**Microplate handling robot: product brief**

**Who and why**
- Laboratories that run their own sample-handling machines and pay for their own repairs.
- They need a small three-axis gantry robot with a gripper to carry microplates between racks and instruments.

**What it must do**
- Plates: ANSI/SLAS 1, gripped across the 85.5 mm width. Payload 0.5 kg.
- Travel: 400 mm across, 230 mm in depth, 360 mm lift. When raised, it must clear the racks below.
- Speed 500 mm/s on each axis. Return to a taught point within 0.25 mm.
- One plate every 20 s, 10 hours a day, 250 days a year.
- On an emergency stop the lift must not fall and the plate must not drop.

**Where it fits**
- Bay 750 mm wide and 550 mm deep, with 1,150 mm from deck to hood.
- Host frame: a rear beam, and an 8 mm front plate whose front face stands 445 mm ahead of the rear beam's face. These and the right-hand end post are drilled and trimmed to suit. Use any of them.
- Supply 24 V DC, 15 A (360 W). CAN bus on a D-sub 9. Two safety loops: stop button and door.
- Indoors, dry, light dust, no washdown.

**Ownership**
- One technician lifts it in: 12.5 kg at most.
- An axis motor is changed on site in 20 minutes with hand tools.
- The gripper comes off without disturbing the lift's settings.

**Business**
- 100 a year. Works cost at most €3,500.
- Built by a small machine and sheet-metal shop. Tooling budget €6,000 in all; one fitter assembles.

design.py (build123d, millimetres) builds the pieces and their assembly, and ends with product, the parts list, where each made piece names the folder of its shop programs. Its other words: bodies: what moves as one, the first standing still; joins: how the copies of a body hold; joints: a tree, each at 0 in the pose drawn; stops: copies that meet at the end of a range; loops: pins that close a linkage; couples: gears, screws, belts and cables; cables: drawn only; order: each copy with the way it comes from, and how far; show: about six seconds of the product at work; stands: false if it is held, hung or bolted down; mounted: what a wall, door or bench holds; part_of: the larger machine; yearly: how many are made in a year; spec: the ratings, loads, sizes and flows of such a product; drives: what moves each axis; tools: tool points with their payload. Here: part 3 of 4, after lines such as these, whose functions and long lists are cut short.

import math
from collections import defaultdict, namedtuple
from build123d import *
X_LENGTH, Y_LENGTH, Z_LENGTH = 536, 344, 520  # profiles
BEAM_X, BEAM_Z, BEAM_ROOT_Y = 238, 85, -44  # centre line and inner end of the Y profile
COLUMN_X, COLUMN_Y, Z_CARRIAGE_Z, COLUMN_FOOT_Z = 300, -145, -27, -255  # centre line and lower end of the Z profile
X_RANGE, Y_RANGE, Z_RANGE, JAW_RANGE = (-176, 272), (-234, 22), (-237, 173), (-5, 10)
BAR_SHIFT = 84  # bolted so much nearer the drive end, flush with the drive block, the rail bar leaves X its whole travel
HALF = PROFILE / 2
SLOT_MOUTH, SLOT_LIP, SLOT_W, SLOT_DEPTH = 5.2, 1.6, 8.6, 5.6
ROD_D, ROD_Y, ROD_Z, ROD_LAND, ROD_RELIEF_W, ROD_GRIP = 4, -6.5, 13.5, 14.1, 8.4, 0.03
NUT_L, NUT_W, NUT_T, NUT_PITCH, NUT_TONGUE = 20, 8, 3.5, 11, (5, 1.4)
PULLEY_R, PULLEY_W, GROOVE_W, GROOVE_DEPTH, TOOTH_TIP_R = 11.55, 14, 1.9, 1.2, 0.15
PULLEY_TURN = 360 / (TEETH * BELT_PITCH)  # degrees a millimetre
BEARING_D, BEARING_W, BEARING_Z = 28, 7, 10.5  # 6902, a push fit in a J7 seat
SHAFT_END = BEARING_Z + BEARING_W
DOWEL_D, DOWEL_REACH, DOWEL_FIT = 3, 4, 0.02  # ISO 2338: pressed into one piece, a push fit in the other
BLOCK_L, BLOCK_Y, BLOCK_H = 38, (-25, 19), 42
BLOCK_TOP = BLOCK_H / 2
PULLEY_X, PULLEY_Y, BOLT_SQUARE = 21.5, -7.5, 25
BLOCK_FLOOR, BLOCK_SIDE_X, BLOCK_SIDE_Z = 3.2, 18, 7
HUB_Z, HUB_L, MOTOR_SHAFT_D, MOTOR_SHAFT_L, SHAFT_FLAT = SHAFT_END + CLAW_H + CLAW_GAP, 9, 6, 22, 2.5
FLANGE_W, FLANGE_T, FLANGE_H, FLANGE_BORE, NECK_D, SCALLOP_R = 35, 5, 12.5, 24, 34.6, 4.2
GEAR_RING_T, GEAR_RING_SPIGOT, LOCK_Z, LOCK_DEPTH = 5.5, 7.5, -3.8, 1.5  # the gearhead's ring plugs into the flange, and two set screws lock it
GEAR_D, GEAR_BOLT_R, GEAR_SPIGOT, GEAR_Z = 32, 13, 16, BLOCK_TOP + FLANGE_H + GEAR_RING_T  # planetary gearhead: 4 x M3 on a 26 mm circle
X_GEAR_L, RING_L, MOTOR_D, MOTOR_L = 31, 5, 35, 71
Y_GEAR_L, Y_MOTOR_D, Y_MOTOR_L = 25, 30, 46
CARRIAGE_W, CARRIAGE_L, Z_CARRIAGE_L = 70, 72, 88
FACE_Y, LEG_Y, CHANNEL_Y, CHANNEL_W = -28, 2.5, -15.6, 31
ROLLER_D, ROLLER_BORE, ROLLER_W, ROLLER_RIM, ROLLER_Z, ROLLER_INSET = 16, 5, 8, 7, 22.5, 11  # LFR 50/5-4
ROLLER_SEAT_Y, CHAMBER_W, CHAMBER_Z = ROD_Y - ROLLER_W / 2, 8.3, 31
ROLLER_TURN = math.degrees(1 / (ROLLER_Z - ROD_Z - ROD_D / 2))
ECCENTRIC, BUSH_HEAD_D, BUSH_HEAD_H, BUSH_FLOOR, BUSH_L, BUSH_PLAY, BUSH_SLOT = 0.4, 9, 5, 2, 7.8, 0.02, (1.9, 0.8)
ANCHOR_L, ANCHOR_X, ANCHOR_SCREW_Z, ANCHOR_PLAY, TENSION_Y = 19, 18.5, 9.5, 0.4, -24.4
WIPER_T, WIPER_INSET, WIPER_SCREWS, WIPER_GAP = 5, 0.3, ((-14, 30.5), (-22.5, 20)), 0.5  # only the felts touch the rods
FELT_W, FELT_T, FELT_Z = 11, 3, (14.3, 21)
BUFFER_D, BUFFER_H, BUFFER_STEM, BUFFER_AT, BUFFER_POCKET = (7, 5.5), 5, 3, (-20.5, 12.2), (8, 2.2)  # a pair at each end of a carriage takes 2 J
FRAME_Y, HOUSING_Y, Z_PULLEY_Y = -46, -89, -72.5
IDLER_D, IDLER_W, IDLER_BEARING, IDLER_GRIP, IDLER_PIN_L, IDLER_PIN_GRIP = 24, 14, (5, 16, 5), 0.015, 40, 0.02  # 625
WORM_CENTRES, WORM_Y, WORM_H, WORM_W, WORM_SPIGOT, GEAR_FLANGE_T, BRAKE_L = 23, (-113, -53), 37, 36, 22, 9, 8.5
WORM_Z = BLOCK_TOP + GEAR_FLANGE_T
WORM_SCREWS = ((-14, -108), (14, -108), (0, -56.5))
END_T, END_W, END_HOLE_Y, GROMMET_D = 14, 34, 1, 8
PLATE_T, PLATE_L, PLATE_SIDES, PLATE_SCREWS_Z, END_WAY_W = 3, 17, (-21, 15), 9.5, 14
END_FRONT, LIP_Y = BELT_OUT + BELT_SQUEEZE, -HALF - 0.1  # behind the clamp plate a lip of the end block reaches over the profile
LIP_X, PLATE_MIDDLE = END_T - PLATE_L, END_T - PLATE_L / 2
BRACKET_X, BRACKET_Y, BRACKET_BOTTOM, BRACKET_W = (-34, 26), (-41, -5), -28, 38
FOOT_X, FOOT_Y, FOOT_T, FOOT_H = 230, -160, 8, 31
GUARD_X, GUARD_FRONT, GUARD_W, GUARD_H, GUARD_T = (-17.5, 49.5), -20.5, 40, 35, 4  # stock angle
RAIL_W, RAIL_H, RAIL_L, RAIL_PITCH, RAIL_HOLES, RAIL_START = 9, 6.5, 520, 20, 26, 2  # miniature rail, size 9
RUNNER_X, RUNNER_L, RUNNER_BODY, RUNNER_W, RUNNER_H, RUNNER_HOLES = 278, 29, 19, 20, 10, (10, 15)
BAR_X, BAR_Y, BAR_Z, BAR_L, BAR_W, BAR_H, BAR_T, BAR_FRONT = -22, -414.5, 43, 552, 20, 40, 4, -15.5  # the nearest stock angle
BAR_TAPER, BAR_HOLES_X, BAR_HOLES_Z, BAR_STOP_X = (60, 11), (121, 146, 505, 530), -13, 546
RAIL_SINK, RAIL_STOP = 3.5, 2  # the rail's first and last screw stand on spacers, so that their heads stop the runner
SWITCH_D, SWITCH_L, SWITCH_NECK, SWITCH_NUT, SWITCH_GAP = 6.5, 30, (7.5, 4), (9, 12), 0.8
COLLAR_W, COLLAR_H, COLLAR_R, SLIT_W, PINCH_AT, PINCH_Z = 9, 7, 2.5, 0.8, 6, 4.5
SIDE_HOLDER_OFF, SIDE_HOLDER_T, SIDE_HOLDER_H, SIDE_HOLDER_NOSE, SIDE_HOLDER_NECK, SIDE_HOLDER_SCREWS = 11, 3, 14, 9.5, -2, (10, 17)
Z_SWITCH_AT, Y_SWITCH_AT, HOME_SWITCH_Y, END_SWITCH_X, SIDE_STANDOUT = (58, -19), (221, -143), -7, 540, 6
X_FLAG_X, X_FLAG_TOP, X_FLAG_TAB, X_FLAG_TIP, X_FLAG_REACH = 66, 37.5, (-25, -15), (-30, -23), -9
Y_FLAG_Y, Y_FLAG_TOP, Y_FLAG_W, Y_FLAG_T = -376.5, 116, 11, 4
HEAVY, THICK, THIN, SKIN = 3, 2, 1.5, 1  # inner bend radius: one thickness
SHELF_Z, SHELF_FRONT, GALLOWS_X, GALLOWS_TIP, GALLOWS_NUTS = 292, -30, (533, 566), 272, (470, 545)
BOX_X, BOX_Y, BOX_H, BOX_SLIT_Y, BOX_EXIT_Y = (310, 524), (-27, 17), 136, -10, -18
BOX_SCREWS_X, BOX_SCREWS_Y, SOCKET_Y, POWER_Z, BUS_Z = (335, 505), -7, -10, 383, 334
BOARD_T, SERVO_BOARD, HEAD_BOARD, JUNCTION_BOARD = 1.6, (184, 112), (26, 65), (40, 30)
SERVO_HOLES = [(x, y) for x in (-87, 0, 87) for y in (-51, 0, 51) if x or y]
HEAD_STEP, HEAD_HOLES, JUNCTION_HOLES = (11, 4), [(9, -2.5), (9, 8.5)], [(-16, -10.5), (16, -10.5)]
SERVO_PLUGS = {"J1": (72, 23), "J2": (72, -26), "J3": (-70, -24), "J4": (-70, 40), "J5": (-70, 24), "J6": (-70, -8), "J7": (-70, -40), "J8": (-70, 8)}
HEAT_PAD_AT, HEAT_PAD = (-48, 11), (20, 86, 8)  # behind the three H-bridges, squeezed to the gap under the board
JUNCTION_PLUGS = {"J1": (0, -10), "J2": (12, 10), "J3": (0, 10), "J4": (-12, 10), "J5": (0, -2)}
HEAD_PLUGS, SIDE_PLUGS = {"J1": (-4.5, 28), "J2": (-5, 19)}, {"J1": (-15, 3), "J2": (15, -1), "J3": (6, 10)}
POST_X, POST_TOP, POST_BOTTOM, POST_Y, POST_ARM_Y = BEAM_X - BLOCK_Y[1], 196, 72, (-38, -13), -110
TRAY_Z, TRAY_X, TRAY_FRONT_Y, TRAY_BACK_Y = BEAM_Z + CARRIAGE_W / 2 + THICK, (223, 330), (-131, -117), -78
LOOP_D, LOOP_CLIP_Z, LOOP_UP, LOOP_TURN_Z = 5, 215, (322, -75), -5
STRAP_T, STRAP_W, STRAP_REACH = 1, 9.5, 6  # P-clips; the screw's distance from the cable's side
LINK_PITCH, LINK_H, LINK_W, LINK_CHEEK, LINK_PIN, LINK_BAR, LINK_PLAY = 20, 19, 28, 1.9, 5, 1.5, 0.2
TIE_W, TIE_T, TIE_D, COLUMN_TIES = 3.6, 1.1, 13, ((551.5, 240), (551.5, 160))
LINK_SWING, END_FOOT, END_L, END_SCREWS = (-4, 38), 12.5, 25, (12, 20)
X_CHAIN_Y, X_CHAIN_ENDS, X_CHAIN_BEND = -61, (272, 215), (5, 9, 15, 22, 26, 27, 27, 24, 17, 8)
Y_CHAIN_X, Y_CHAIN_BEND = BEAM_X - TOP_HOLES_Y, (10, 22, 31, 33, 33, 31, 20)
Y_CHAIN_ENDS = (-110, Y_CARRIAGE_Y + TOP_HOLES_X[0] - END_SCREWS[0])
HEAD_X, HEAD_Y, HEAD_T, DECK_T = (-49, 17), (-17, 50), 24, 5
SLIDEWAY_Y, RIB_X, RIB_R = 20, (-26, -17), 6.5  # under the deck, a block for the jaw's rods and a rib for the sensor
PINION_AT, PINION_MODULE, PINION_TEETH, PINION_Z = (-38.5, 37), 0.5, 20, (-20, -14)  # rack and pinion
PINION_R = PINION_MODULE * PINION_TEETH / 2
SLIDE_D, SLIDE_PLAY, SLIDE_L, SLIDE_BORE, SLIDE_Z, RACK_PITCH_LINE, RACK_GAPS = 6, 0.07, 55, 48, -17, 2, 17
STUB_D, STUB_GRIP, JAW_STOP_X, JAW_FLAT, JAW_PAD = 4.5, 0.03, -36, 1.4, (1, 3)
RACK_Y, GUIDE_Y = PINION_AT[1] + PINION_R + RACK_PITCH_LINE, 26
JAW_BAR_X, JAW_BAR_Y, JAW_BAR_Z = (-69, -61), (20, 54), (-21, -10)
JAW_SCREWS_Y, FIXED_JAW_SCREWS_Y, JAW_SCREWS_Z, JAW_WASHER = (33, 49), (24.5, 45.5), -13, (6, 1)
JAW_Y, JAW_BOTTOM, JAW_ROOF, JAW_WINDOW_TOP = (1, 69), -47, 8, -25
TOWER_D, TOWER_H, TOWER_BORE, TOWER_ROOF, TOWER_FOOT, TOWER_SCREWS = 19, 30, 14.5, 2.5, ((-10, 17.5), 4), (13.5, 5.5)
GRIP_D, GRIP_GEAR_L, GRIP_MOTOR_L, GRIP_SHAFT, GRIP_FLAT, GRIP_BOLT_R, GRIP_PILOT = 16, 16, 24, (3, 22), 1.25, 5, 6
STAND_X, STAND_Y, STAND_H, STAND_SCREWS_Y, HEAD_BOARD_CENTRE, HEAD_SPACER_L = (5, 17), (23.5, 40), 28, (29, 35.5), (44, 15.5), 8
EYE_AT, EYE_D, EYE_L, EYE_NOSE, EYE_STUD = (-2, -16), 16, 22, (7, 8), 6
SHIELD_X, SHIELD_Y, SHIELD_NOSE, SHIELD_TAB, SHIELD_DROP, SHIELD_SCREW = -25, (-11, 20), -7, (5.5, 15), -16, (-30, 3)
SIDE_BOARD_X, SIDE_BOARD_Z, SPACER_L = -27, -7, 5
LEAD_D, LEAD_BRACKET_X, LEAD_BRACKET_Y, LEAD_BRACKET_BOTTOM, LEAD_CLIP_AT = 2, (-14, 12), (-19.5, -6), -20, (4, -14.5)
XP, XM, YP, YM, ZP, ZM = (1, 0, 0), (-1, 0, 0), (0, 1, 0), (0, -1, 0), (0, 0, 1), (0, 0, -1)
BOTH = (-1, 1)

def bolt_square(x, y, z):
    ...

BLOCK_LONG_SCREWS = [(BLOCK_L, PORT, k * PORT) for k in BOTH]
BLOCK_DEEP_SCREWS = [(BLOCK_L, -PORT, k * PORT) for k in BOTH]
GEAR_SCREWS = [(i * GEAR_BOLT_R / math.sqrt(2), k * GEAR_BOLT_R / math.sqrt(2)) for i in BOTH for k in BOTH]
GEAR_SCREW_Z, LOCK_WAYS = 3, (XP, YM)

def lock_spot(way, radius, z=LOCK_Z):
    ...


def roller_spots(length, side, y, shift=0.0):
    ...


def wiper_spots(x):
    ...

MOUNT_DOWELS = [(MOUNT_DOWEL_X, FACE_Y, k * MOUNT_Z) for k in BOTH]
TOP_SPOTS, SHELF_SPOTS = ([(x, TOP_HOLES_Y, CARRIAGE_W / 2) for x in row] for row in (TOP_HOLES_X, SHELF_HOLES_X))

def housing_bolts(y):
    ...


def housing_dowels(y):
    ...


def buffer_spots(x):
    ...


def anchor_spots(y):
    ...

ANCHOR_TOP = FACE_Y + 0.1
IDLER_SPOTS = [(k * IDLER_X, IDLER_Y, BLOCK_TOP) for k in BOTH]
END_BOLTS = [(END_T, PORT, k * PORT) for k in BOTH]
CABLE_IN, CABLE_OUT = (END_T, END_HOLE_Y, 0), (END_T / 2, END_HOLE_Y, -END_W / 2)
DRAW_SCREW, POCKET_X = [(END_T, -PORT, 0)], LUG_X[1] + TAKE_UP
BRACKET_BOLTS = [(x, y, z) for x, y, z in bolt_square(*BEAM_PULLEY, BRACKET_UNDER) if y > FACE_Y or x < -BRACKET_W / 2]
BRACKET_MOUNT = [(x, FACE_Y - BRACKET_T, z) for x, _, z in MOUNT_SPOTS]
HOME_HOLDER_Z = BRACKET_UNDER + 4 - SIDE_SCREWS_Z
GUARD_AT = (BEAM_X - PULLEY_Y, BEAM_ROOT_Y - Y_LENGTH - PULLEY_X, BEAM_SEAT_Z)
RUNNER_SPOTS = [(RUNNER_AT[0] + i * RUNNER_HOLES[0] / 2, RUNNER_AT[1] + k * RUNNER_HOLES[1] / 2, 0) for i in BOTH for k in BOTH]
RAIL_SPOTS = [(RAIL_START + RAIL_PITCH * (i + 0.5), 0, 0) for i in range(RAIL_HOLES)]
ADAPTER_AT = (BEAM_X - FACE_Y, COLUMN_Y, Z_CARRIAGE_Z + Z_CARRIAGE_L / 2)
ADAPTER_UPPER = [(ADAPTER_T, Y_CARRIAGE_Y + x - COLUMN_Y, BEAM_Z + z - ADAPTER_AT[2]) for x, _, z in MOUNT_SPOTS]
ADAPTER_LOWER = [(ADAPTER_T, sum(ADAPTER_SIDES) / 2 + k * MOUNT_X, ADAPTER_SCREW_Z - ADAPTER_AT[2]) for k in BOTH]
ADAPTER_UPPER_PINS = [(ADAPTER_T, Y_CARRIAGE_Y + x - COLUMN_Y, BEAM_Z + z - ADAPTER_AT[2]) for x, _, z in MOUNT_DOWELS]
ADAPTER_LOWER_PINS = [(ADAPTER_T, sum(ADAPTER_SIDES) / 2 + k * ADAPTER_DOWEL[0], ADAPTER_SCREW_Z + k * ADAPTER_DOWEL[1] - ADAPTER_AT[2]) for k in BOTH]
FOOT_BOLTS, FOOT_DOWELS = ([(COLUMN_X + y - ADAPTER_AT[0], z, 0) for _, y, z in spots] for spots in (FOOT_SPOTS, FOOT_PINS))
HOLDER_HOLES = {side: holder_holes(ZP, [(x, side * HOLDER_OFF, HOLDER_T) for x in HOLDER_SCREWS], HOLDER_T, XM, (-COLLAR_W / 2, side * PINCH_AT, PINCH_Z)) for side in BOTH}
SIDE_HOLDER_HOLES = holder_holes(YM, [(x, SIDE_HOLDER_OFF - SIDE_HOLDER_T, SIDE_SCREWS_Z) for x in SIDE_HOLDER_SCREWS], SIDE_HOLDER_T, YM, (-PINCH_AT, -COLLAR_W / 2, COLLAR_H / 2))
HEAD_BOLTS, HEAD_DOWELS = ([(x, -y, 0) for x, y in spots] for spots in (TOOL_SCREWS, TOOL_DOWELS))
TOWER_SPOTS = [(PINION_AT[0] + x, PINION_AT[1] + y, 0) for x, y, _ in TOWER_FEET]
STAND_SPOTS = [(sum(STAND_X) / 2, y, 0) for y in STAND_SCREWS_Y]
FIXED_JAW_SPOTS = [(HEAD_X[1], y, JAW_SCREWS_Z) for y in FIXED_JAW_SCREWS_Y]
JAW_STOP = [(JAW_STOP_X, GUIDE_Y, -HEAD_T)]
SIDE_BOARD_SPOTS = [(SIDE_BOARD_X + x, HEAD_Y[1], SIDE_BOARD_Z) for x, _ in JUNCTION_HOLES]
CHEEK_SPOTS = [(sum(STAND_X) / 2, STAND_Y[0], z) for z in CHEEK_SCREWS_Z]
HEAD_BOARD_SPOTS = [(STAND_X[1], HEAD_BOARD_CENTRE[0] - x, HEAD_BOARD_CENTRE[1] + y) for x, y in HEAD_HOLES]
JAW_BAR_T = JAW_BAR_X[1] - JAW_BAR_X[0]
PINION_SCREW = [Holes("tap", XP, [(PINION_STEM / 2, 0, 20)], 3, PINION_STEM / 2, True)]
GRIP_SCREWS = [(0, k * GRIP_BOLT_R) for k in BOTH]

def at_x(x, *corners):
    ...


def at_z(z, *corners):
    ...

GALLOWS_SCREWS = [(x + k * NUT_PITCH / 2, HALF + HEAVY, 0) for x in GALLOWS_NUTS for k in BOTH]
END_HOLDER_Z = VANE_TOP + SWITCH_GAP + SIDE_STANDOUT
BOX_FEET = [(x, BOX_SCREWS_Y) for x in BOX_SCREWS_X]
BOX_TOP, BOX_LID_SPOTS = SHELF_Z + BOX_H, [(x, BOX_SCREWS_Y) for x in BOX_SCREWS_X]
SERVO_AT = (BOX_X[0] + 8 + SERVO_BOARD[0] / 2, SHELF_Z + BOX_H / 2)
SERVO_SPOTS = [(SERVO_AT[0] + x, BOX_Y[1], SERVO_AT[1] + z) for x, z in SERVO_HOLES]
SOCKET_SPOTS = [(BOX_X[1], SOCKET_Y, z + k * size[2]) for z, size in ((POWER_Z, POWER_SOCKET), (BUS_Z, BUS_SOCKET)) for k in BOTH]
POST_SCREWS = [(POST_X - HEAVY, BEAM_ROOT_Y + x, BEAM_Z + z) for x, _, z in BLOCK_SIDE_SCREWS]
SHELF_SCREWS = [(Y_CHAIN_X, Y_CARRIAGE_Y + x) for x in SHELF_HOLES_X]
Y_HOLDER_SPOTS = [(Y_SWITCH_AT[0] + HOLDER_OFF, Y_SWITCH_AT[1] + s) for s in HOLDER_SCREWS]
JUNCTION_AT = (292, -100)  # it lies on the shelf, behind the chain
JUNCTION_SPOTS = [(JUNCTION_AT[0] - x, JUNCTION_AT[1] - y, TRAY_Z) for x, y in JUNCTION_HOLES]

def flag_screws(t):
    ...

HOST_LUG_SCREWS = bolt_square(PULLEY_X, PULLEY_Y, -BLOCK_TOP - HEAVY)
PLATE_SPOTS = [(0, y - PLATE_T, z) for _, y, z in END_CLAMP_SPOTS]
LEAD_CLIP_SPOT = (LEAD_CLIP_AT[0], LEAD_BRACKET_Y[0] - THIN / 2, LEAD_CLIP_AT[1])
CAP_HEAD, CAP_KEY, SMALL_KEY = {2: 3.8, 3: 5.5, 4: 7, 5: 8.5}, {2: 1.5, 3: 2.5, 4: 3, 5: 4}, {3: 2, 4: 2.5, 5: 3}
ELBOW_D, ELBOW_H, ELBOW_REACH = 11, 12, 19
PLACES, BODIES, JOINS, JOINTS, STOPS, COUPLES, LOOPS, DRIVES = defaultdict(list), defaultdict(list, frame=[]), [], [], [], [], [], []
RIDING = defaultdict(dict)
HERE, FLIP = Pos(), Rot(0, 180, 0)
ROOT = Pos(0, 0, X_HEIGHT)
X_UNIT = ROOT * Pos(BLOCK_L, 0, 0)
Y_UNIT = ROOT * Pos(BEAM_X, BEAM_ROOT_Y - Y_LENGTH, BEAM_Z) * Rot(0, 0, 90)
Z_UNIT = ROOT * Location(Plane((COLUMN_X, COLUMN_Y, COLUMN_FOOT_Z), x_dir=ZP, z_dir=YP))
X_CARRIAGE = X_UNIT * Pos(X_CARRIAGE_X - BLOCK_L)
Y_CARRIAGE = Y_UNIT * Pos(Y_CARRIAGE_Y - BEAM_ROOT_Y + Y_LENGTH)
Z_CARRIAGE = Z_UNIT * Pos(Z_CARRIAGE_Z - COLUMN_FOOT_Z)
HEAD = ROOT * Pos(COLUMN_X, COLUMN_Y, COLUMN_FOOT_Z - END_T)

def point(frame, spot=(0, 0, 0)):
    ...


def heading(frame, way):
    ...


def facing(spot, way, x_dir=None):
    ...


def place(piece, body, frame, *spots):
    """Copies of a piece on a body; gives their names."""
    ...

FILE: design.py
def put(names, frame=HERE, way=None, travel=0):
    return {"put": names, "from": heading(frame, way), "travel": travel} if way else {"put": names}


def group(name, steps, frame, way, travel):
    return [{"group": name, "steps": steps}, put(["@" + name], frame, way, travel)]


def join(names, other, how):
    JOINS.extend([name, other, how] for name in names)


def screws(kind, size, length, body, frame, spots, way, lift=0.0, reach=1):
    """Screws that come from way, their heads lift above the spots. All go in with medium-strength thread locker."""
    seats = [facing(Vector(spot) + Vector(way) * lift, way) for spot in spots]
    return put(place(f"{kind} screw M{size}x{length}", body, frame, *seats), frame, way, length + max(0, -lift) + reach)


def pressed(piece, body, frame, spots, way, host, travel=5):
    """Clinch nuts and standoffs, which stand out toward way."""
    names = place(piece, body, frame, *[facing(spot, way) for spot in spots])
    join(names, host, "press")
    return put(names, frame, way, travel)


def dowels(length, body, frame, spots, way, host, lift=0.0):
    """Pins that are pressed into their host from way, until their ends stand lift above the spots."""
    pins = place(f"Dowel pin {DOWEL_D}x{length}", body, frame, *[facing(Vector(spot) + Vector(way) * (lift - length), way) for spot in spots])
    join(pins, host, "press")
    return put(pins, frame, way, length - lift + 1)


def hinge(name, on, frame, way=ZP, **more):
    JOINTS.append({"name": name, "type": "hinge", "on": on, "moves": name, "at": point(frame), "axis": heading(frame, way), **more})


def slide(name, on, moves, frame, limits, **more):
    JOINTS.append({"name": name, "type": "slide", "on": on, "moves": moves, "at": point(frame), "axis": heading(frame, XP), "range": list(limits), **more})


def couple(follows, drive, between, ratio=None, **how):
    COUPLES.append({"follows": follows, "drive": drive, "between": between, **({"ratio": round(ratio, 4)} if ratio else {}), **how})


def profile_with_rods(axis, body, frame, length, nuts=()):
    profile = place(f"{axis} profile", body, frame)
    rods = place(f"{axis} guide rod", body, frame, *[Pos(0, ROD_Y, k * ROD_Z) for k in (1, -1)])
    join(rods, profile[0], "crimp")
    steps = [put(profile), put(rods, frame, XP, length + 1)]
    for x in nuts:
        steps.append(put(place("Slot nut", body, frame, facing((x, HALF - SLOT_LIP, 0), YP, XP)), frame, XP, length - x + NUT_L))
    return steps, rods


def carriage_with_rollers(axis, piece, body, frame, length, rods):
    steps = [put(place(piece, body, frame))]
    for side, guide in zip((1, -1), rods):
        for spot in roller_spots(length, side, ROLLER_SEAT_Y):
            name, seat = f"{axis} roller {'upper' if side > 0 else 'lower'} {1 + (spot[0] > 0)}", frame * facing(spot, YP)
            rim = place("Roller rim", name, seat)
            steps.append(put(rim + place("Roller hub", body, seat), frame, XP if spot[0] > 0 else XM, ROLLER_INSET + ROLLER_D))
            hinge(name, body, seat)
            if axis == "Z":
                couple(name, axis, [rim[0], guide], -side * ROLLER_TURN, friction=True)
            else:
                RIDING[axis][name] = side * ROLLER_TURN
    outer = ROLLER_SEAT_Y + ROLLER_W
    steps += [screws("Cap", 5, 16, body, frame, roller_spots(length, 1, outer), YP),
              put(place("Eccentric bush", body, frame, *[facing(spot, YP, XP) for spot in roller_spots(length, -1, outer, ECCENTRIC)]), frame, YP, 14),
              screws("Cap", 3, 20, body, frame, roller_spots(length, -1, outer + BUSH_FLOOR, ECCENTRIC), YP)]
    for turn in (HERE, FLIP):
        end = frame * turn * Pos(length / 2)
        plate, felts = place("Wiper plate", body, end), place("Felt wiper", body, end, HERE, Pos(FELT_T) * FLIP)
        buffer = place("Buffer", body, end, *[facing(spot, XP) for spot in buffer_spots(WIPER_T - BUFFER_POCKET[1])])
        join(buffer, plate[0], "press")
        steps += [*group(f"with felts {plate[0]}", [put(plate), put(felts, end, XM, 5), put(buffer, end, XP, 6)], end, XP, 10),
                  screws("Cap", 3, 8, body, end, wiper_spots(WIPER_T), XP, -3)]
    return steps


def pulley_in_bearings(name, body, frame, housing, driven):
    """frame: the middle of the pulley. The set slides in under a light push until it stops on the first circlip, and comes out the same way."""
    hinge(name, body, frame)
    shaft, pulley = place("Drive shaft" if driven else "Return shaft", name, frame), place("Pulley", name, frame)
    join(pulley, shaft[0], "press")
    steps, clips = [put(shaft), put(pulley, frame, ZP, 2 * SHAFT_END)], []
    for turn, host in ((HERE, pulley[0]), (FLIP, shaft[0])):
        seat = frame * turn * Pos(Z=BEARING_Z)
        inner, outer = place("Pulley bearing inner ring", name, seat), place("Pulley bearing outer ring", body, seat)
        clip = place("Circlip", body, seat * Pos(Z=BEARING_W))
        join(inner, shaft[0], "press")
        join(clip, housing, "snap")
        rim = place("Pulley flange", name, frame * turn * Pos(Z=PULLEY_W / 2))
        join(rim, host, "press")
        steps += [put(rim, seat, ZP, 14), put(inner + outer, seat, ZP, 14)]
        clips.append(put(clip, seat, ZP, 7))
    return [clips[1], *group(f"{name} in its bearings", steps, frame, ZP, BLOCK_H), clips[0]], pulley[0]


def bearing_cap(body, frame, housing):
    cap = place("Bearing cap", body, frame * Pos(Z=BLOCK_TOP))
    join(cap, housing, "press")
    return put(cap, frame, ZP, 4)


def coupling(name, frame):
    """The spider goes into the drive shaft's claws; the hub is set on the motor's shaft."""
    hub = frame * Pos(Z=HUB_Z)
    return put(place("Spider", name, frame * Pos(Z=SHAFT_END)), frame, ZP, 8), [
        put(place("Coupling hub", name, hub), frame, ZM, 14), screws("Set", 3, 4, name, hub, [(SHAFT_FLAT + 4, 0, HUB_L / 3)], XP)]


def belt_axis(axis, body, moving, frame, length, carriage, nuts):
    """X or Y: a profile between two pulley blocks, and a carriage clamped to the belt."""
    steps, rods = profile_with_rods(axis, body, frame, length, nuts)
    steps += group(f"{axis} carriage with rollers", carriage_with_rollers(axis, "Carriage", moving, carriage, CARRIAGE_L, rods), frame, XP, length)
    blocks, pulleys = [], []
    for end, name in ((frame * Pos(length), f"{axis} drive pulley"), (frame * FLIP, f"{axis} return pulley")):
        block = place("Pulley block", body, end)
        fitted, pulley = pulley_in_bearings(name, body, Location(Plane(point(end, (PULLEY_X, PULLEY_Y, 0)), heading(frame, XP), ZP)), block[0], "drive" in name)
        steps += [put(block, end, XP, 10), screws("Cap", 4, 45, body, end, BLOCK_LONG_SCREWS, XP, -4),
                  screws("Cap", 4, 14, body, end, BLOCK_DEEP_SCREWS, XP, BLOCK_FLOOR - BLOCK_L), *fitted]
        blocks += block
        pulleys.append(pulley)
    ends = [turn * Pos(ANCHOR_X) for turn in (HERE, FLIP)]
    clamps, belt = place("Belt clamp", moving, carriage, *ends), place(f"{axis} belt", body, frame * Pos(length / 2, PULLEY_Y))
    steps += [put(clamps, frame, YM, 14), {"put": belt, "in_place": "threaded"}, put(place("Belt anchor", moving, carriage, *ends), frame, YM, 10)]
    for end, turn in zip(ends, (HERE, FLIP)):
        steps += [screws("Cap", 3, 8, moving, carriage * end, anchor_spots(ANCHOR_TOP), YM, -4),
                  screws("Set", 3, 10, moving, carriage * turn, [(ANCHOR_X + ANCHOR_L / 2 + 10, TENSION_Y, 0)], XP, reach=10)]
    couple(f"{axis} drive pulley", axis, [pulleys[0], clamps[0]], PULLEY_TURN, belt=belt[0])
    couple(f"{axis} return pulley", f"{axis} drive pulley", pulleys[::-1], belt=belt[0])
    return steps + [bearing_cap(body, frame * Pos(-PULLEY_X, PULLEY_Y), blocks[1])], blocks


def inline_drive(axis, body, frame, stack, encoder_turn):
    """Flange, planetary gearhead, motor and encoder on a drive block; stack: the pieces and their lengths from the flange up."""
    name, flange, z, unit = f"{axis} drive pulley", frame * Pos(Z=BLOCK_TOP), GEAR_Z, []
    for piece, length in stack:
        unit += place(piece, body, frame * Pos(Z=z))
        z += length
    shaft = place(f"{axis} output shaft", name, frame * Pos(Z=HUB_Z))
    spider, hub = coupling(name, frame)
    ring = flange * Pos(Z=FLANGE_H)
    steps = [put(unit + place(f"{axis} encoder", body, frame * Pos(Z=z) * Rot(Z=encoder_turn)) + shaft), *hub, put(place("Gearhead ring", body, ring), frame, ZM, 25),
             screws("Cap", 3, 6, body, ring, at_z(GEAR_SCREW_Z, *GEAR_SCREWS), ZM, reach=GEAR_RING_SPIGOT + GEAR_SCREW_Z)]
    return [spider, put(place("Motor flange", body, flange), frame, ZP, 6), screws("Button", 4, 10, body, flange, bolt_square(0, 0, FLANGE_T), ZP),
            *group(f"{axis} drive", steps, frame, ZP, 20),
            *[screws("Set", 4, 6, body, ring, lock_spot(way, FLANGE_BORE / 2 - LOCK_DEPTH + 6), way) for way in LOCK_WAYS]], [unit[0], shaft[0]]


def switch_in_holder(piece, holes, body, frame, turn, standout, length=8):
    """frame: the holder; the switch looks along its -Z and stands out so far below it."""
    holder, tip, (fixing, *_, pinch) = place(piece, body, frame), frame * Pos(Z=-standout), holes
    barrel, plug = place("Switch", body, tip), place("Switch plug", body, tip * Pos(Z=SWITCH_L + SWITCH_NUT[1]) * Rot(Z=turn))
    join(barrel, holder[0], "clamp")
    steps = [put(holder), put(barrel + plug, frame, ZP, COLLAR_H + standout + 1), screws("Cap", 2, 10, body, frame, pinch.spots, pinch.way)]
    return [*group(f"switch in {holder[0]}", steps, frame, fixing.way, standout + 5), screws("Cap", 3, length, body, frame, fixing.spots, fixing.way)]


def target(piece, body, frame, t, length):
    return [put(place(piece, body, frame), frame, YP, 30), screws("Button", 4, length, body, frame, flag_screws(t), YP)]


def x_unit():
    nuts = [x - BLOCK_L for x in (X_FLAG_X, *GALLOWS_NUTS)]
    steps, blocks = belt_axis("X", "frame", "X carriage", X_UNIT, X_LENGTH, X_CARRIAGE, nuts)
    drive, idle = (X_UNIT * Pos(x, PULLEY_Y) for x in (X_LENGTH + PULLEY_X, -PULLEY_X))
    motor, by = inline_drive("X", "frame", drive, [("X gearhead", X_GEAR_L), ("X motor ring", RING_L), ("X motor", MOTOR_L)], 0)
    DRIVES.append({"joint": "X", "by": by, "rated": 63, "peak": 90, "speed": 500})
    end = X_UNIT * Pos(X_LENGTH)
    return [*steps, put(place("Mounting lug", "frame", end), ROOT, ZM, 5), screws("Button", 4, 8, "frame", end, HOST_LUG_SCREWS, ZM),
            bearing_cap("frame", idle * FLIP, blocks[1]), *motor, *target("X flag", "frame", ROOT * Pos(X_FLAG_X), THIN, 6),
            put(place("X vane", "X carriage", X_CARRIAGE * Pos(Z=CARRIAGE_W / 2)), ROOT, ZP, 5), screws("Button", 3, 6, "X carriage", X_CARRIAGE, TOP_SPOTS, ZP, THIN)]


def y_unit():
    body, flag_at, guard = "X carriage", Y_FLAG_Y - BEAM_ROOT_Y + Y_LENGTH, ROOT * Pos(GUARD_AT)
    steps, _ = belt_axis("Y", body, "Y carriage", Y_UNIT, Y_LENGTH, Y_CARRIAGE, [flag_at])
    motor, by = inline_drive("Y", body, Y_UNIT * Pos(Y_LENGTH + PULLEY_X, PULLEY_Y), [("Y gearhead", Y_GEAR_L), ("Y motor", Y_MOTOR_L)], -90)
    DRIVES.append({"joint": "Y", "by": by, "rated": 50, "peak": 90, "speed": 500})
    steps += [*motor, *target("Y flag", body, Y_UNIT * Pos(flag_at), Y_FLAG_T, 8),
              put(place("Guard bracket", body, guard), ROOT, ZM, 40), screws("Cap", 4, 10, body, guard, bolt_square(0, 0, -GUARD_T), ZM),
              put(place("Beam bracket", body, X_CARRIAGE), ROOT, ZM, 6), screws("Cap", 4, 18, body, X_CARRIAGE, BRACKET_BOLTS, ZM),
              dowels(8, body, X_CARRIAGE, MOUNT_DOWELS, YP, "Beam bracket-1", DOWEL_REACH)]
    return [*group("Y unit", steps, ROOT, YM, 60), screws("Countersunk", 5, 20, body, X_CARRIAGE, BRACKET_MOUNT, YM)]


BAR_RANGE = tuple(RUNNER_X - BAR_X - RAIL_SPOTS[end][0] + k * (RUNNER_L + CAP_HEAD[3]) / 2 for end, k in ((-1, 1), (0, -1)))  # until the runner meets a stop


def support_rail():
    bar, runner = ROOT * Pos(BAR_X, BAR_Y, BAR_Z), ROOT * Pos(RUNNER_X, BAR_Y, BAR_Z)
    first, *between, last = RAIL_SPOTS
    floor = RAIL_H - RAIL_SINK
    steps = [put(place("Rail bar", "support", bar)), put(place("Rail", "support", bar), bar, ZP, 5), screws("Cap", 3, 6, "support", bar, between, ZP, floor),
             put(place("Runner", "X carriage", runner), bar, XM, RUNNER_X - BAR_X + RUNNER_L),
             put(place("Stop spacer", "support", bar * Pos(Z=floor), Pos(first), Pos(last)), bar, ZP, 5), screws("Cap", 3, 8, "support", bar, [first, last], ZP, floor + RAIL_STOP),
             screws("Cap", 3, 4, "support", bar, [(BAR_STOP_X, 0, 0)], ZP)]
    STOPS.extend({"joint": "rail bar", "at": at, "between": ["Runner-1", head]} for at, head in zip(BAR_RANGE[::-1], steps[-2]["put"]))
    return [*group("support rail", steps, ROOT, ZM, 20), put(place("Runner pad", "X carriage", runner * Pos(Z=RUNNER_H)), ROOT, XP, 30),
            screws("Cap", 3, 14, "X carriage", ROOT * Pos(GUARD_AT), RUNNER_SPOTS, ZP)]


def z_drive(body, run):
    frame, pulley_at = Z_CARRIAGE, Z_CARRIAGE * Pos(0, Z_PULLEY_Y)
    holder = place("Idler frame", body, frame)
    steps, width = [put(holder), dowels(26, body, frame, housing_dowels(FRAME_Y), YM, holder[0], DOWEL_REACH)], IDLER_BEARING[2]
    for number, (x, y, _) in enumerate(IDLER_SPOTS, 1):
        name, middle = f"Z idler {number}", frame * Pos(x, y)
        idler, pin = place("Idler", name, middle), place("Idler pin", body, middle * Pos(Z=-IDLER_PIN_L / 2))
        fitted = [put(idler), put(place("Idler spacer", body, middle * Pos(Z=width - IDLER_W / 2)), middle, ZP, IDLER_W)]
        for turn in (HERE, FLIP):
            seat = middle * turn * Pos(Z=IDLER_W / 2 - width)
            outer = place("Idler bearing outer ring", name, seat)
            join(outer, idler[0], "press")
            fitted += [put(outer + place("Idler bearing inner ring", body, seat), seat, ZP, 7), put(place("Idler shim", body, seat * Pos(Z=width)), seat, ZP, 2)]
        join(pin, holder[0], "press")
        steps += [*group(name + " with bearings", fitted, frame, YP, IDLER_D), put(pin, frame, ZP, BLOCK_H)]
        hinge(name, body, middle)
        couple(name, "Z", [idler[0], run], -math.degrees(2 / IDLER_D), friction=True)
    housing = place("Z housing", body, frame)
    fitted, pulley = pulley_in_bearings("Z drive pulley", body, pulley_at, housing[0], True)
    loop = place("Z belt loop", body, frame)
    mount, tie = (place(piece, body, frame, facing((0, HOUSING_Y, 4), YM, ZP)) for piece in ("Tie mount", "Lead tie"))
    join(mount, housing[0], "glue")
    join(tie, mount[0], "tie")
    couple("Z drive pulley", "Z", [pulley, run], PULLEY_TURN, belt=loop[0])
    steps = [*group("idlers in their frame", steps, frame, YM, 12),
             *group("Z housing with pulley", [put(housing), *fitted, bearing_cap(body, pulley_at * FLIP, housing[0]), put(mount, frame, YM, 3)], frame, YM, 10),
             screws("Cap", 4, 65, body, frame, housing_bolts(HOUSING_Y), YM, -4), {"put": loop + [run], "in_place": "threaded"}, {"put": tie, "in_place": "tied"}]
    flange, upright = frame * Pos(Z=BLOCK_TOP), frame * facing((WORM_H / 2, Z_PULLEY_Y - WORM_CENTRES, WORM_Z + WORM_W / 2), XP, YP)
    case, shaft = place("Z worm gear", body, frame * Pos(Z=WORM_Z)), place("Z output shaft", "Z drive pulley", pulley_at * Pos(Z=HUB_Z))
    unit = case + shaft + place("Z brake", body, upright) + place("Z motor", body, upright * Pos(Z=BRAKE_L)) + place("Z encoder", body, upright * Pos(Z=BRAKE_L + MOTOR_L))
    spider, hub = coupling("Z drive pulley", pulley_at)
    DRIVES.append({"joint": "Z", "by": case + shaft, "rated": 55, "peak": 78, "speed": 500, "brake": True})
    return steps + [put(place("Gear flange", body, flange), frame, ZP, 6), screws("Countersunk", 4, 14, body, flange, bolt_square(0, Z_PULLEY_Y, GEAR_FLANGE_T), ZP), spider,
                    *group("Z drive", [put(unit), *hub], frame, ZP, 14), screws("Cap", 3, 40, body, frame, [(*spot, WORM_Z + WORM_W) for spot in WORM_SCREWS], ZP, -2)]


def p_clip(piece, size, body, frame):
    return [put(place(piece, body, frame), frame, ZP, 3), screws("Button", size, 6, body, frame, [(0, 0, 2 * STRAP_T)], ZP)]


def z_unit():
    body, moving, top, bottom, adapter = "Y carriage", "Z slide", Z_UNIT * Pos(Z_LENGTH), Z_UNIT * FLIP, ROOT * Pos(ADAPTER_AT)
    steps, rods = profile_with_rods("Z", moving, Z_UNIT, Z_LENGTH, [LOOP_CLIP_Z + NUT_PITCH / 2 - COLUMN_FOOT_Z])
    steps += [*group("Z carriage with rollers", carriage_with_rollers("Z", "Z carriage", body, Z_CARRIAGE, Z_CARRIAGE_L, rods), Z_UNIT, XP, Z_LENGTH),
              put(place("Top block", moving, top), top, XP, 10), screws("Cap", 4, 22, moving, top, END_BOLTS, XP, -4),
              put(place("Belt tensioner", moving, top), top, YM, 14), screws("Cap", 3, 10, moving, top, DRAW_SCREW, XP, -3),
              put(place("Bottom block", moving, bottom), bottom, XP, 10), screws("Cap", 4, 22, moving, bottom, END_BOLTS, XP, -4),
              *z_drive(body, place("Z belt", moving, Z_UNIT)[0])]
    for piece, end, block, spot, way in (("Sleeve grommet", top, "Top block-1", CABLE_IN, XP), ("Grommet", bottom, "Bottom block-1", CABLE_OUT, ZM)):
        grommet = place(piece, moving, end, facing(spot, way))
        join(grommet, block, "press")
        steps.append(put(grommet, end, way, END_T + 2))
    for x in (Z_LENGTH + PLATE_MIDDLE, -PLATE_MIDDLE):
        plate = Z_UNIT * Pos(x)
        steps += [put(place("Clamp plate", moving, plate), plate, YM, 3), screws("Countersunk", 3, 10, moving, plate, PLATE_SPOTS, YM)]
    steps += [*p_clip("Loop clip", 4, moving, ROOT * facing((COLUMN_X + HALF, COLUMN_Y, LOOP_CLIP_Z), XP, YM)), *gripper()]
    for k, piece in zip(BOTH, ("Switch holder", "Mirrored switch holder")):
        holder = Z_CARRIAGE * facing((k * Z_SWITCH_AT[0], FACE_Y, Z_SWITCH_AT[1]), YM, (-k, 0, 0))
        steps += switch_in_holder(piece, HOLDER_HOLES[k], body, holder, -90 * k, END_FRONT - PLATE_T - SWITCH_GAP - FACE_Y)
    steps += [put(place("Adapter foot", body, adapter), ROOT, YP, 80), dowels(12, body, adapter, FOOT_DOWELS, ZP, "Adapter foot-1", FOOT_T), screws("Cap", 4, 16, body, adapter, FOOT_BOLTS, ZP, FOOT_T),
              put(place("Adapter plate", body, adapter), ROOT, XP, 5), dowels(12, body, adapter, ADAPTER_LOWER_PINS, XP, "Adapter plate-1"),
              screws("Cap", 5, 20, body, adapter, ADAPTER_LOWER, XP)]
    return [*group("Z unit", steps, ROOT, ZM, 420), dowels(12, body, adapter, ADAPTER_UPPER_PINS, XP, "Adapter plate-1"), screws("Cap", 5, 20, body, adapter, ADAPTER_UPPER, XP)]


SERVO = ROOT * facing((SERVO_AT[0], BOX_Y[1] - 8, SERVO_AT[1]), YM, XP)
JUNCTION = ROOT * facing((*JUNCTION_AT, TRAY_Z + 6), ZP, XM)
HEAD_BOARD_AT = HEAD * facing((STAND_X[1] + HEAD_SPACER_L + BOARD_T, *HEAD_BOARD_CENTRE), XM, YM)
SIDE_BOARD_AT = HEAD * facing((SIDE_BOARD_X, HEAD_Y[1] + SPACER_L, SIDE_BOARD_Z - JUNCTION_HOLES[0][1]), YP, XM)
LEAD_CLIP = HEAD * facing(LEAD_CLIP_SPOT, YM, ZM)


def board_on_posts(piece, body, frame, holes):
    return [put(place(piece, body, frame), frame, ZP, 4), screws("Button", 3, 6, body, frame, at_z(BOARD_T, *holes), ZP)]

def gripper():
    body, centre, bar = "Z slide", HEAD * Pos(PINION_AT), HEAD * Pos(JAW_BAR_X[0])
    motor_at, (_, shaft_l) = centre * Pos(Z=TOWER_H), GRIP_SHAFT
    gear, shaft = place("Grip gearhead", body, motor_at), place("Grip output shaft", "pinion", motor_at * Pos(Z=8 - shaft_l))
    pinion, jaw_bar = place("Pinion", "pinion", centre), place("Jaw bar", "jaw", bar)
    rods = place("Jaw rod", "jaw", bar, facing((0, GUIDE_Y, SLIDE_Z), XP, YM)) + place("Jaw rack", "jaw", bar, facing((0, RACK_Y, SLIDE_Z), XP, ZP))
    join(rods, jaw_bar[0], "press")
    hinge("pinion", body, centre)
    couple("pinion", "jaw", [pinion[0], rods[1]], -math.degrees(1 / PINION_R))
    DRIVES.append({"joint": "jaw", "by": gear + shaft, "rated": 25, "peak": 30, "speed": 20})
    drive = [put(gear + place("Grip motor", body, motor_at * Pos(Z=GRIP_GEAR_L)) + shaft), put(place("Motor tower", body, centre), ROOT, ZM, 20),
             screws("Cap", 2, 6, body, motor_at, at_z(-TOWER_ROOF, *GRIP_SCREWS), ZM), put(pinion, ROOT, ZM, 30),
             screws("Set", 3, 3, "pinion", centre, [(GRIP_FLAT + 3, 0, PINION_SCREW[0].spots[0][2])], XP)]
    jaws, pads = place("Moving jaw", "jaw", HEAD) + place("Fixed jaw", body, HEAD), []
    for finger, holder, x, way in zip(jaws, ("jaw", body), (JAW_BAR_X[0], HEAD_X[1]), (XP, XM)):
        pad = place("Grip pad", holder, HEAD, facing((x, sum(JAW_Y) / 2, JAW_BOTTOM + JAW_PAD[1] / 2), way, YP))
        join(pad, finger, "glue")
        pads.append(put(pad, ROOT, way, 2))
    seats = [(-THICK, y, JAW_SCREWS_Z) for y in JAW_SCREWS_Y]
    fork = [put(jaw_bar), put(rods, ROOT, XP, JAW_BAR_T + 1), put(jaws[:1], ROOT, XM, 12),
            put(place("Square washer", "jaw", bar, *[facing(spot, XM, YP) for spot in seats]), ROOT, XM, 3), screws("Button", 3, 8, "jaw", bar, seats, XM, JAW_WASHER[1])]
    board = [put(place("Board holder", body, HEAD)), put(place("Side cheek", body, HEAD), ROOT, YM, 20), screws("Button", 3, 6, body, HEAD, CHEEK_SPOTS, YM, THICK),
             put(place("Head board spacer", body, HEAD, *[facing(spot, XP) for spot in HEAD_BOARD_SPOTS]), ROOT, XP, 3), put(place("Head board", body, HEAD_BOARD_AT), ROOT, XP, 8),
             screws("Button", 3, 16, body, HEAD, HEAD_BOARD_SPOTS, XP, HEAD_SPACER_L + BOARD_T)]
    side, base = SIDE_BOARD_AT, place("Gripper base", body, HEAD)
    steps = [put(base), dowels(8, body, HEAD, HEAD_DOWELS, ZP, base[0], DOWEL_REACH), put(place("Part sensor", body, HEAD, facing((RIB_X[0], *EYE_AT), XM)), ROOT, XM, 30),
             *group("moving jaw", fork, ROOT, XM, SLIDE_L), screws("Cap", 3, 5, body, HEAD, JAW_STOP, ZM),
             *group("grip drive", drive, ROOT, ZP, 26), screws("Button", 3, 10, body, HEAD, TOWER_SPOTS, ZP, TOWER_FOOT[1]),
             put(jaws[1:], ROOT, XP, 3), screws("Button", 3, 6, body, HEAD, FIXED_JAW_SPOTS, XP, THICK), *pads,
             *group("head board", board, ROOT, ZP, 20), screws("Cap", 3, 30, body, HEAD, STAND_SPOTS, ZM, HEAD_T),
             put(place("Cable shield", body, HEAD), ROOT, ZP, 20), screws("Button", 4, 6, body, HEAD, at_z(THIN, SHIELD_SCREW), ZP),
             put(place("Board spacer", body, HEAD, *[facing(spot, YP) for spot in SIDE_BOARD_SPOTS]), ROOT, YP, 3), put(place("Side board", body, side), side, ZP, 4),
             screws("Button", 3, 12, body, side, at_z(BOARD_T, *JUNCTION_HOLES), ZP)]
    bracket = place("Lead bracket", body, HEAD)
    clip = [put(bracket), pressed("Clinch nut M3", body, HEAD, [Vector(LEAD_CLIP_SPOT) + (0, THIN, 0)], YP, bracket[0]), *p_clip("Lead clip", 3, body, LEAD_CLIP)]
    return [*group("gripper", steps, ROOT, ZM, 100), screws("Cap", 4, 14, body, HEAD, HEAD_BOLTS[:2], ZM, DECK_T),
            *group("lead bracket", clip, ROOT, ZM, 25), screws("Cap", 4, 14, body, HEAD, HEAD_BOLTS[2:], ZM, DECK_T + THIN)]


def post_and_shelf():
    shelf, grommet = place("Chain shelf", "Y carriage", ROOT), place("Grommet", "Y carriage", ROOT * Pos(*LOOP_UP, TRAY_Z))
    join(grommet, shelf[0], "press")
    holder = X_CARRIAGE * facing((BRACKET_X[0] - SIDE_HOLDER_OFF, HOME_SWITCH_Y, HOME_HOLDER_Z), ZP, YM)
    home = switch_in_holder("Side switch holder", SIDE_HOLDER_HOLES, "X carriage", holder, -20, HOME_HOLDER_Z - X_FLAG_TOP - SWITCH_GAP)
    on_shelf = [put(shelf), pressed("Clinch nut M3", "Y carriage", ROOT, at_z(TRAY_Z - THICK, *Y_HOLDER_SPOTS), ZM, shelf[0]),
                pressed("Standoff M3x8", "Y carriage", ROOT, [Vector(spot) - (0, 0, THICK) for spot in JUNCTION_SPOTS], ZP, shelf[0], 9), put(grommet, ROOT, ZP, 8),
                *board_on_posts("Junction board", "Y carriage", JUNCTION, JUNCTION_HOLES),
                *switch_in_holder("Switch holder", HOLDER_HOLES[-1], "Y carriage", ROOT * facing((*Y_SWITCH_AT, TRAY_Z), ZP, YP), 0, TRAY_Z - Y_FLAG_TOP - SWITCH_GAP)]
    return [*group("shelf on Y", on_shelf, ROOT, ZP, 20), screws("Button", 3, 8, "Y carriage", ROOT, at_z(TRAY_Z, *SHELF_SCREWS), ZP),
            put(place("Chain post", "X carriage", ROOT), ROOT, XM, 80), screws("Button", 4, 8, "X carriage", ROOT, POST_SCREWS, XM), *home]


def control_box():
    body = "frame"
    frame, tray, holder = place("Gallows", body, ROOT), place("Box tray", body, ROOT), ROOT * Pos(END_SWITCH_X, HALF - SIDE_HOLDER_OFF, END_HOLDER_Z)
    pad = place("Heat pad", body, SERVO * Pos(*HEAT_PAD_AT, SKIN - 8))
    join(pad, tray[0], "glue")
    stand = [put(frame), *switch_in_holder("Side switch holder", SIDE_HOLDER_HOLES, body, holder, -20, SIDE_STANDOUT, 6)]
    box = [put(tray), pressed("Standoff M3x8", body, ROOT, SERVO_SPOTS, YM, tray[0], 9), pressed("Clinch nut M4", body, ROOT, at_z(SHELF_Z + SKIN, *BOX_FEET), ZP, tray[0]),
           pressed("Clinch nut M3", body, ROOT, at_z(BOX_TOP - 2 * SKIN, *BOX_LID_SPOTS), ZM, tray[0]),
           put(pad, ROOT, YM, 10), *board_on_posts("Servo board", body, SERVO, SERVO_HOLES)]
    plugs = []
    for name, z in (("Power", POWER_Z), ("Bus", BUS_Z)):
        seat = ROOT * facing((BOX_X[1], SOCKET_Y, z), XP, ZM)
        box.append(put(place(f"{name} socket", body, seat), ROOT, XM, 4))
        plugs += place(f"{name} plug", body, seat)
    box += [screws("Button", 3, 6, body, ROOT, SOCKET_SPOTS, XP), put(plugs, ROOT, XP, 10)]
    for x, z in COLUMN_TIES:
        mount, tie = (place(piece, body, ROOT, facing((x, HALF, z), YM, XP)) for piece in ("Tie mount", "Mount tie"))
        join(mount, frame[0], "glue")
        join(tie, mount[0], "tie")
        stand += [put(mount, ROOT, YM, 3), {"put": tie, "in_place": "tied"}]
    strip = place("Grommet strip", body, ROOT)
    join(strip, tray[0], "glue")
    box.append(put(strip, ROOT, YM, 30))
    return [*group("gallows", stand, ROOT, YP, 110), screws("Countersunk", 4, 8, body, ROOT, GALLOWS_SCREWS, YP), *group("box", box, ROOT, ZP, 10),
            screws("Button", 4, 6, body, ROOT, at_z(SHELF_Z - HEAVY, *BOX_FEET), ZM),
            put(place("Box cover", body, ROOT), ROOT, YM, 50), screws("Cap", 3, 5, body, ROOT, at_z(BOX_TOP, *BOX_LID_SPOTS), ZP)]


# ---------------------------------------------------------------- cable chains
# start: the fixed end's pivot, X pointing along the upper run; ahead, drop: from there to the moving end's pivot
Chain = namedtuple("Chain", "axis fixed moving start ahead drop links bend")
X_CHAIN = Chain("X", "frame", "X carriage", ROOT * facing((X_CHAIN_ENDS[0], X_CHAIN_Y, SHELF_Z + END_FOOT), ZP, XM),
                X_CHAIN_ENDS[0] - X_CHAIN_ENDS[1], SHELF_Z - POST_TOP, 23, X_CHAIN_BEND)
Y_CHAIN = Chain("Y", "X carriage", "Y carriage", ROOT * facing((Y_CHAIN_X, Y_CHAIN_ENDS[0], POST_TOP + END_FOOT), ZP, YM),
                Y_CHAIN_ENDS[0] - Y_CHAIN_ENDS[1], POST_TOP - TRAY_Z, 21, Y_CHAIN_BEND)


def chain_turns(chain, travel=0.0):
    """The angle at each pin: the bend rolls along the chain until the last pin reaches the carriage."""
    def turns(lead, gain):
        share = lambda i: chain.bend[i] if 0 <= i < len(chain.bend) else 0
        whole = math.floor(lead)
        return [gain * ((1 - lead + whole) * share(i - whole) + (lead - whole) * share(i - whole - 1)) for i in range(chain.links)]

    def miss(lead, gain):
        ways = [math.radians(sum(turns(lead, gain)[:i + 1])) for i in range(chain.links)]
        return complex(LINK_PITCH * sum(map(math.cos, ways)) - chain.ahead + travel, LINK_PITCH * sum(map(math.sin, ways)) - chain.drop)

    lead, gain, step = (chain.links - len(chain.bend) + (chain.ahead - travel) / LINK_PITCH) / 2, 1.0, 1e-5
    for _ in range(20):
        now = miss(lead, gain)
        a, b = (miss(lead + step, gain) - now) / step, (miss(lead, gain + step) - now) / step
        both = a.real * b.imag - a.imag * b.real
        lead, gain = lead - (now.real * b.imag - now.imag * b.real) / both, gain - (a.real * now.imag - a.imag * now.real) / both
    return turns(lead, gain)


def link_frames(chain):
    frames, frame = [], chain.start
    for turn in chain_turns(chain):
        frames.append(frame * Rot(0, turn, 0))
        frame = frames[-1] * Pos(LINK_PITCH)
    return frames


def cable_chain(chain):
    ends = [chain.start * Rot(Z=180), chain.start * Pos(chain.ahead, 0, -chain.drop) * Rot(Z=180)]
    steps, links, on = [], [], chain.fixed
    for piece, body, end, length in (("Chain end with eyes", chain.fixed, ends[0], 6), ("Chain end with pins", chain.moving, ends[1], 10 if chain.axis == "Y" else 6)):
        steps += [put(place(piece, body, end), ROOT, ZP, 3), screws("Button", 3, length, body, end, [(x, 0, 2.5 - END_FOOT) for x in END_SCREWS], ZP)]
    for number, (frame, turn) in enumerate(zip(link_frames(chain), chain_turns(chain)), 1):
        name = f"{chain.axis} link {number}"
        links += place("Chain link", name, frame)
        hinge(name, on, frame, YP, range=[round(limit - turn, 2) for limit in LINK_SWING], limp=True)
        on = name
    LOOPS.append({"between": [on, chain.moving], "at": point(ends[1]), "axis": heading(chain.start, YP)})
    steps += [{"put": [link], "in_place": "opened"} for link in links]
    for number, head in ((1, YP), (chain.links, YM)):  # the ties' heads lie on top
        tie = place("Chain tie", f"{chain.axis} link {number}", link_frames(chain)[number - 1], facing((LINK_PITCH * 0.4, 0, 0), XP, head))
        join(tie, links[number - 1], "tie")
        steps.append({"put": tie, "in_place": "tied"})
    return steps


# The rail bar is no axis. Until the host's four screws hold it, it slides in its runner from stop to stop; wherever it is bolted, the stops keep the runner on the rail.
slide("rail bar", "frame", "support", ROOT * Pos(BAR_X, BAR_Y, BAR_Z), BAR_RANGE)
slide("X", "frame", "X carriage", X_CARRIAGE, X_RANGE, after={"rail bar": BAR_SHIFT})
slide("Y", "X carriage", "Y carriage", Y_CARRIAGE, Y_RANGE)
slide("Z", "Y carriage", "Z slide", Z_CARRIAGE, Z_RANGE)
slide("jaw", "Z slide", "jaw", HEAD * Pos(HEAD_X[0], RACK_Y, SLIDE_Z), JAW_RANGE)
ORDER = [*x_unit(), *y_unit(), *support_rail(), *z_unit(), *post_and_shelf(), *control_box(), *cable_chain(Y_CHAIN), *cable_chain(X_CHAIN)]


# ---------------------------------------------------------------- cables
def on(body, *spots):
    return [(body, point(ROOT, spot)) for spot in spots]


def on_head(*spots):
    return [("Z slide", point(HEAD, spot)) for spot in spots]


def through(chain, side, high):
    """A lane in a chain."""
    return [(f"{chain.axis} link {number}", point(frame, (LINK_PITCH / 2, side, high))) for number, frame in enumerate(link_frames(chain), 1)]


def into(body, board, spot, height=6, straight=9):
    """The last stretch of a cable, square into an upright plug on a board."""
    return [(body, point(board, (*spot, BOARD_T + height + more))) for more in (straight, 0)]


def into_edge(body, board, spot, way, straight=8):
    """The last stretch of a cable, into a plug that lies at a board's edge and faces that way."""
    return [(body, point(board, Vector(*spot, BOARD_T + 2.5) + Vector(way) * (4 + more))) for more in (straight, 0)]


def out_of_box(plug):
    z = SERVO_AT[1] + SERVO_PLUGS[plug][1]
    return into("frame", SERVO, SERVO_PLUGS[plug], 10, 7)[::-1] + on("frame", (BOX_X[0] + 14, BOX_EXIT_Y, z), (BOX_X[0] + 6, BOX_EXIT_Y, z), (BOX_X[0] - 3, BOX_EXIT_Y, z))


def plug_end(index):
    name = f"Switch plug-{index + 1}"
    return [(next(body for body, names in BODIES.items() if name in names), point(PLACES["Switch plug"][index], (ELBOW_REACH, 0, ELBOW_H / 2)))]


def cable(d, *stretches, finish="black rubber"):
    stops = [stop for stretch in stretches for stop in stretch]
    spots = [Vector(spot) for _, spot in stops]
    ways = [(spots[min(i + 1, len(spots) - 1)] - spots[max(i - 1, 0)]).normalized() for i in range(len(spots))]
    return {"d": d, "finish": finish, "through": [[body, spot, [round(v, 3) for v in way]] for (body, spot), way in zip(stops, ways)]}


LOOP_DOWN = (COLUMN_X + HALF + STRAP_T + LOOP_D / 2, COLUMN_Y - STRAP_REACH - LOOP_D / 2)
LOOP_TURN = [(*[(up + down + (up - down) * math.cos(angle)) / 2 for up, down in zip(LOOP_UP, LOOP_DOWN)], LOOP_TURN_Z - math.dist(LOOP_UP, LOOP_DOWN) / 2 * math.sin(angle))
             for angle in map(math.radians, range(0, 181, 30))]
BORE_X = COLUMN_X + END_HOLE_Y
LEAD_RUN = point(HEAD.inverse() * LEAD_CLIP, (STRAP_REACH + LEAD_D / 2, 0, STRAP_T + LEAD_D / 2))[1:]
LEAD_COIL = [(-31 + 6 * math.sin(angle), -19 + angle / 3, -1.5 - 6 * math.cos(angle)) for angle in map(math.radians, range(60, 721, 60))]  # the lead's spare length
*Z_SWITCHES, HOME_SWITCH, Y_SWITCH, END_SWITCH = range(5)

# Supply rails: the host gives 24 V, 15 A on the power plug, on two pins a pole (J1, fuse F1); the two loops through its stop button and door switch are on the same plug.
#   Motor rail, 24 V, 10.7 A at peak: through the 16 A relays K1 and K2 in series, one on each loop, and a soft start (Q1); a chopper holds it under 27 V.
#     Opening either loop switches the bridges and the Z brake off at once, drops its relay and brakes the motors through a resistor.
#     The controller reads both loops and both contacts, and closes the relays again only when the host resets it.
#   Logic rail, 24 V, 1.5 A (F2): switches, gripper and stop loops; from it 5 V, 1 A for the encoders, and 3.3 V for the controller and its CAN driver (J2).
#   Z brake, 24 V, 0.25 A: from the first loop's return, through a 0.5 A fuse (F3). A bridge that reports a fault closes it too.
# X, Y and Z motor (2.5 A rated, 3.6 A peak) and RS-422 encoder: 6 A bridges U3 to U5, plugs J3 to J5, one screened cable each; that of Z also carries the brake's leads.
# X home and X end switch: plugs J6 and J7, a cable each. The axes are homed at 50 mm/s; after that the controller keeps them to their ranges and to 3 m/s2.
# Y switch, two Z switches and the gripper's supply and signals: plug J8, one cable to the junction board on the Y carriage.
# Gripper: a hanging loop and the Z profile lead to the side board, which takes the part sensor and feeds the head board.
#   That drives the motor (105 ohm, held at 0.09 A, which is 30 N and 0.85 W) and supplies its encoder.
#   A stop blocks opening and closing, and leaves a grip that is already made, so that the plate doesn't drop.
#   The loop's turn moves at half of Z's speed, and stays 35 mm under the shelf's grip at full lift. It is drawn as it hangs at Z = 0
CABLES = [
    cable(5.5, out_of_box("J3"), on("frame", (280, -17, 332), (247, -15, 324), (226, -20, 305), (222, -20, 282), (240, -16, 263), (275, -10, 264), (320, -8, 278), (400, -8, 281),
                                    (515, -6, 281), (547, 0, 268), (554.5, 3.4, 240), (554.5, 3.4, 160), (556, 0, 140), (556, -8, 122))),
    cable(3.5, on("frame", (556, -8, 122), (549, -12, 130), (551, -9, 147), (564.5, -7.5, 151)), finish="ivory plastic"),
    cable(2, on("frame", (556, -8, 122), (562, -18, 122), (580, -28, 128), (598, -29, 136), (602, -23.7, 142)), finish="white plastic"),
    cable(2, on("frame", (556, -8, 122), (561, -17, 118), (577, -27, 124), (592, -30, 132), (596, -25, 138))),
    cable(4, out_of_box("J7"), on("frame", (280, -21, 324), (248, -20, 320), (232, -25, 302), (228, -25, 283), (243, -21, 269), (275, -16, 270), (320, -14, 280), (400, -14, 282),
                                  (512, -12, 281), (541, -4, 264), (548.5, 3.4, 240), (548.5, 3.4, 160), (552, 4, 135), (561, -4, 114), (562, -4, 101)), plug_end(END_SWITCH)),
    cable(5.5, out_of_box("J4"), on("frame", (286, -20, 393), (282, -22, 372), (291, -28, 352), (304, -40, 337), (313, -50, 322), (308, -56, 310), (292, -56, 308)),
          through(X_CHAIN, -5, 3.5), on("X carriage", (226, -56, 208), (240, -50, 210), (238, -40, 216), (218, -44, 220), (200, -36, 212), (201, -24, 203), (214.5, -22.5, 200))),
    *[cable(2, on("X carriage", (201, -24, 203), (205, y, 194), (216, y, 189), (230.6, y, 189)), finish=colour) for y, colour in ((-21, "white plastic"), (-24, "black rubber"))],
    cable(5.5, out_of_box("J5"), on("frame", (293, -19, 381), (287, -25, 369), (299, -33, 352), (316, -46, 338), (321, -58, 321), (311, -65, 309), (292, -65.5, 308)),
          through(X_CHAIN, 4.5, 3.5), on("X carriage", (224, -65.5, 205), (241, -69, 207), (247.5, -86, 210)), through(Y_CHAIN, -4.5, 2),
          on("Y carriage", (247.5, -110, 133), (243, -96, 139), (228, -89, 143), (209, -89, 135), (188, -91, 110), (172, -93, 80), (168, -95, 58))),
    cable(3.5, on("Y carriage", (168, -95, 58), (160, -100, 55), (159, -99, 72), (173.5, -97, 76)), finish="ivory plastic"),
    cable(2, on("Y carriage", (168, -95, 58), (174, -106, 50), (190, -118, 55), (203, -120, 63), (206, -114.4, 67)), finish="white plastic"),
    cable(2, on("Y carriage", (168, -95, 58), (173, -105, 46), (187, -117, 50), (198, -120, 58), (201, -114.2, 63))),
    *[cable(1.5, on("Y carriage", (168, -95, 58), (174, y + 5, 35), (180, y + 3, 5), (188.5, y, -4))) for y in (-96, -98)],
    cable(5.5, out_of_box("J8"), on("frame", (294, -21, 360), (293, -30, 340), (304, -46, 320), (304, -60, 304), (290, -65.5, 301.5)),
          through(X_CHAIN, 4.5, -3), on("X carriage", (224, -64, 212), (246, -64, 213), (256.5, -84, 211)), through(Y_CHAIN, 4.5, 2),
          on("Y carriage", (256.5, -110, 133), (261, -94, 141), (272, -88, 155), (286, -89, 156)), into("Y carriage", JUNCTION, JUNCTION_PLUGS["J1"])),
    cable(4, out_of_box("J6"), on("frame", (293, -26, 358), (287, -30, 385), (290, -32, 420), (281, -32, 433), (274, -30, 415), (281, -28, 373), (287, -34, 345),
                                  (298, -44, 322), (301, -53, 306), (290, -56, 301.5)),
          through(X_CHAIN, -5, -3), on("X carriage", (222, -56, 213), (231, -50, 218), (222, -41, 213), (213, -36, 190), (213, -32, 150), (210, -36, 110), (205, -33, 92)), plug_end(HOME_SWITCH)),
    cable(4, into("Y carriage", JUNCTION, JUNCTION_PLUGS["J2"])[::-1], on("Y carriage", (272, -105, 155), (250, -98, 158), (230, -102, 162), (222, -114, 164.5)), plug_end(Y_SWITCH)),
    cable(4, into("Y carriage", JUNCTION, JUNCTION_PLUGS["J3"])[::-1],
          on("Y carriage", (283, -103, 156), (260, -92, 153), (232, -88, 150), (208, -93, 138), (200, -114, 110), (205, -126, 70), (218, -130, 42), (226, -136, 32)), plug_end(Z_SWITCHES[1])),
    cable(4, into("Y carriage", JUNCTION, JUNCTION_PLUGS["J4"])[::-1],
          on("Y carriage", (294, -104, 159), (264, -98, 150), (231, -94, 148), (210, -94, 134), (196, -118, 100), (200, -128, 50), (204, -139, 0), (204.5, -141, -27),
             (202, -134, -52), (208, -127, -74), (221, -133, -85)), plug_end(Z_SWITCHES[0])),
    cable(LOOP_D, into("Y carriage", JUNCTION, JUNCTION_PLUGS["J5"])[::-1],
          on("Y carriage", (300, -96, 155), (314, -89, 155), (321, -78, 146), (*LOOP_UP, 133), (*LOOP_UP, TRAY_Z + 2), (*LOOP_UP, TRAY_Z - 10), (*LOOP_UP, LOOP_TURN_Z + 20), *LOOP_TURN),
          on("Z slide", *[(*LOOP_DOWN, LOOP_CLIP_Z + up) for up in (-14, -6, 6, 10)], (320.5, -146, 239), (319, -130, 252), (312, -123.5, 267), (305, -125, 282), (BORE_X, -135, 290),
             (BORE_X, COLUMN_Y, 283), (BORE_X, COLUMN_Y, 280), (BORE_X, COLUMN_Y, 265), (BORE_X, COLUMN_Y, 200)),
          on_head(*at_x(END_HOLE_Y, (-3, 29), (-2, 17), (4, 9), (12, END_T / 2), (21, END_T / 2), (38, END_T / 2)), (6, 48, 7), (6, 56, 6.5)),
          into_edge("Z slide", SIDE_BOARD_AT, SIDE_PLUGS["J1"], XM)),
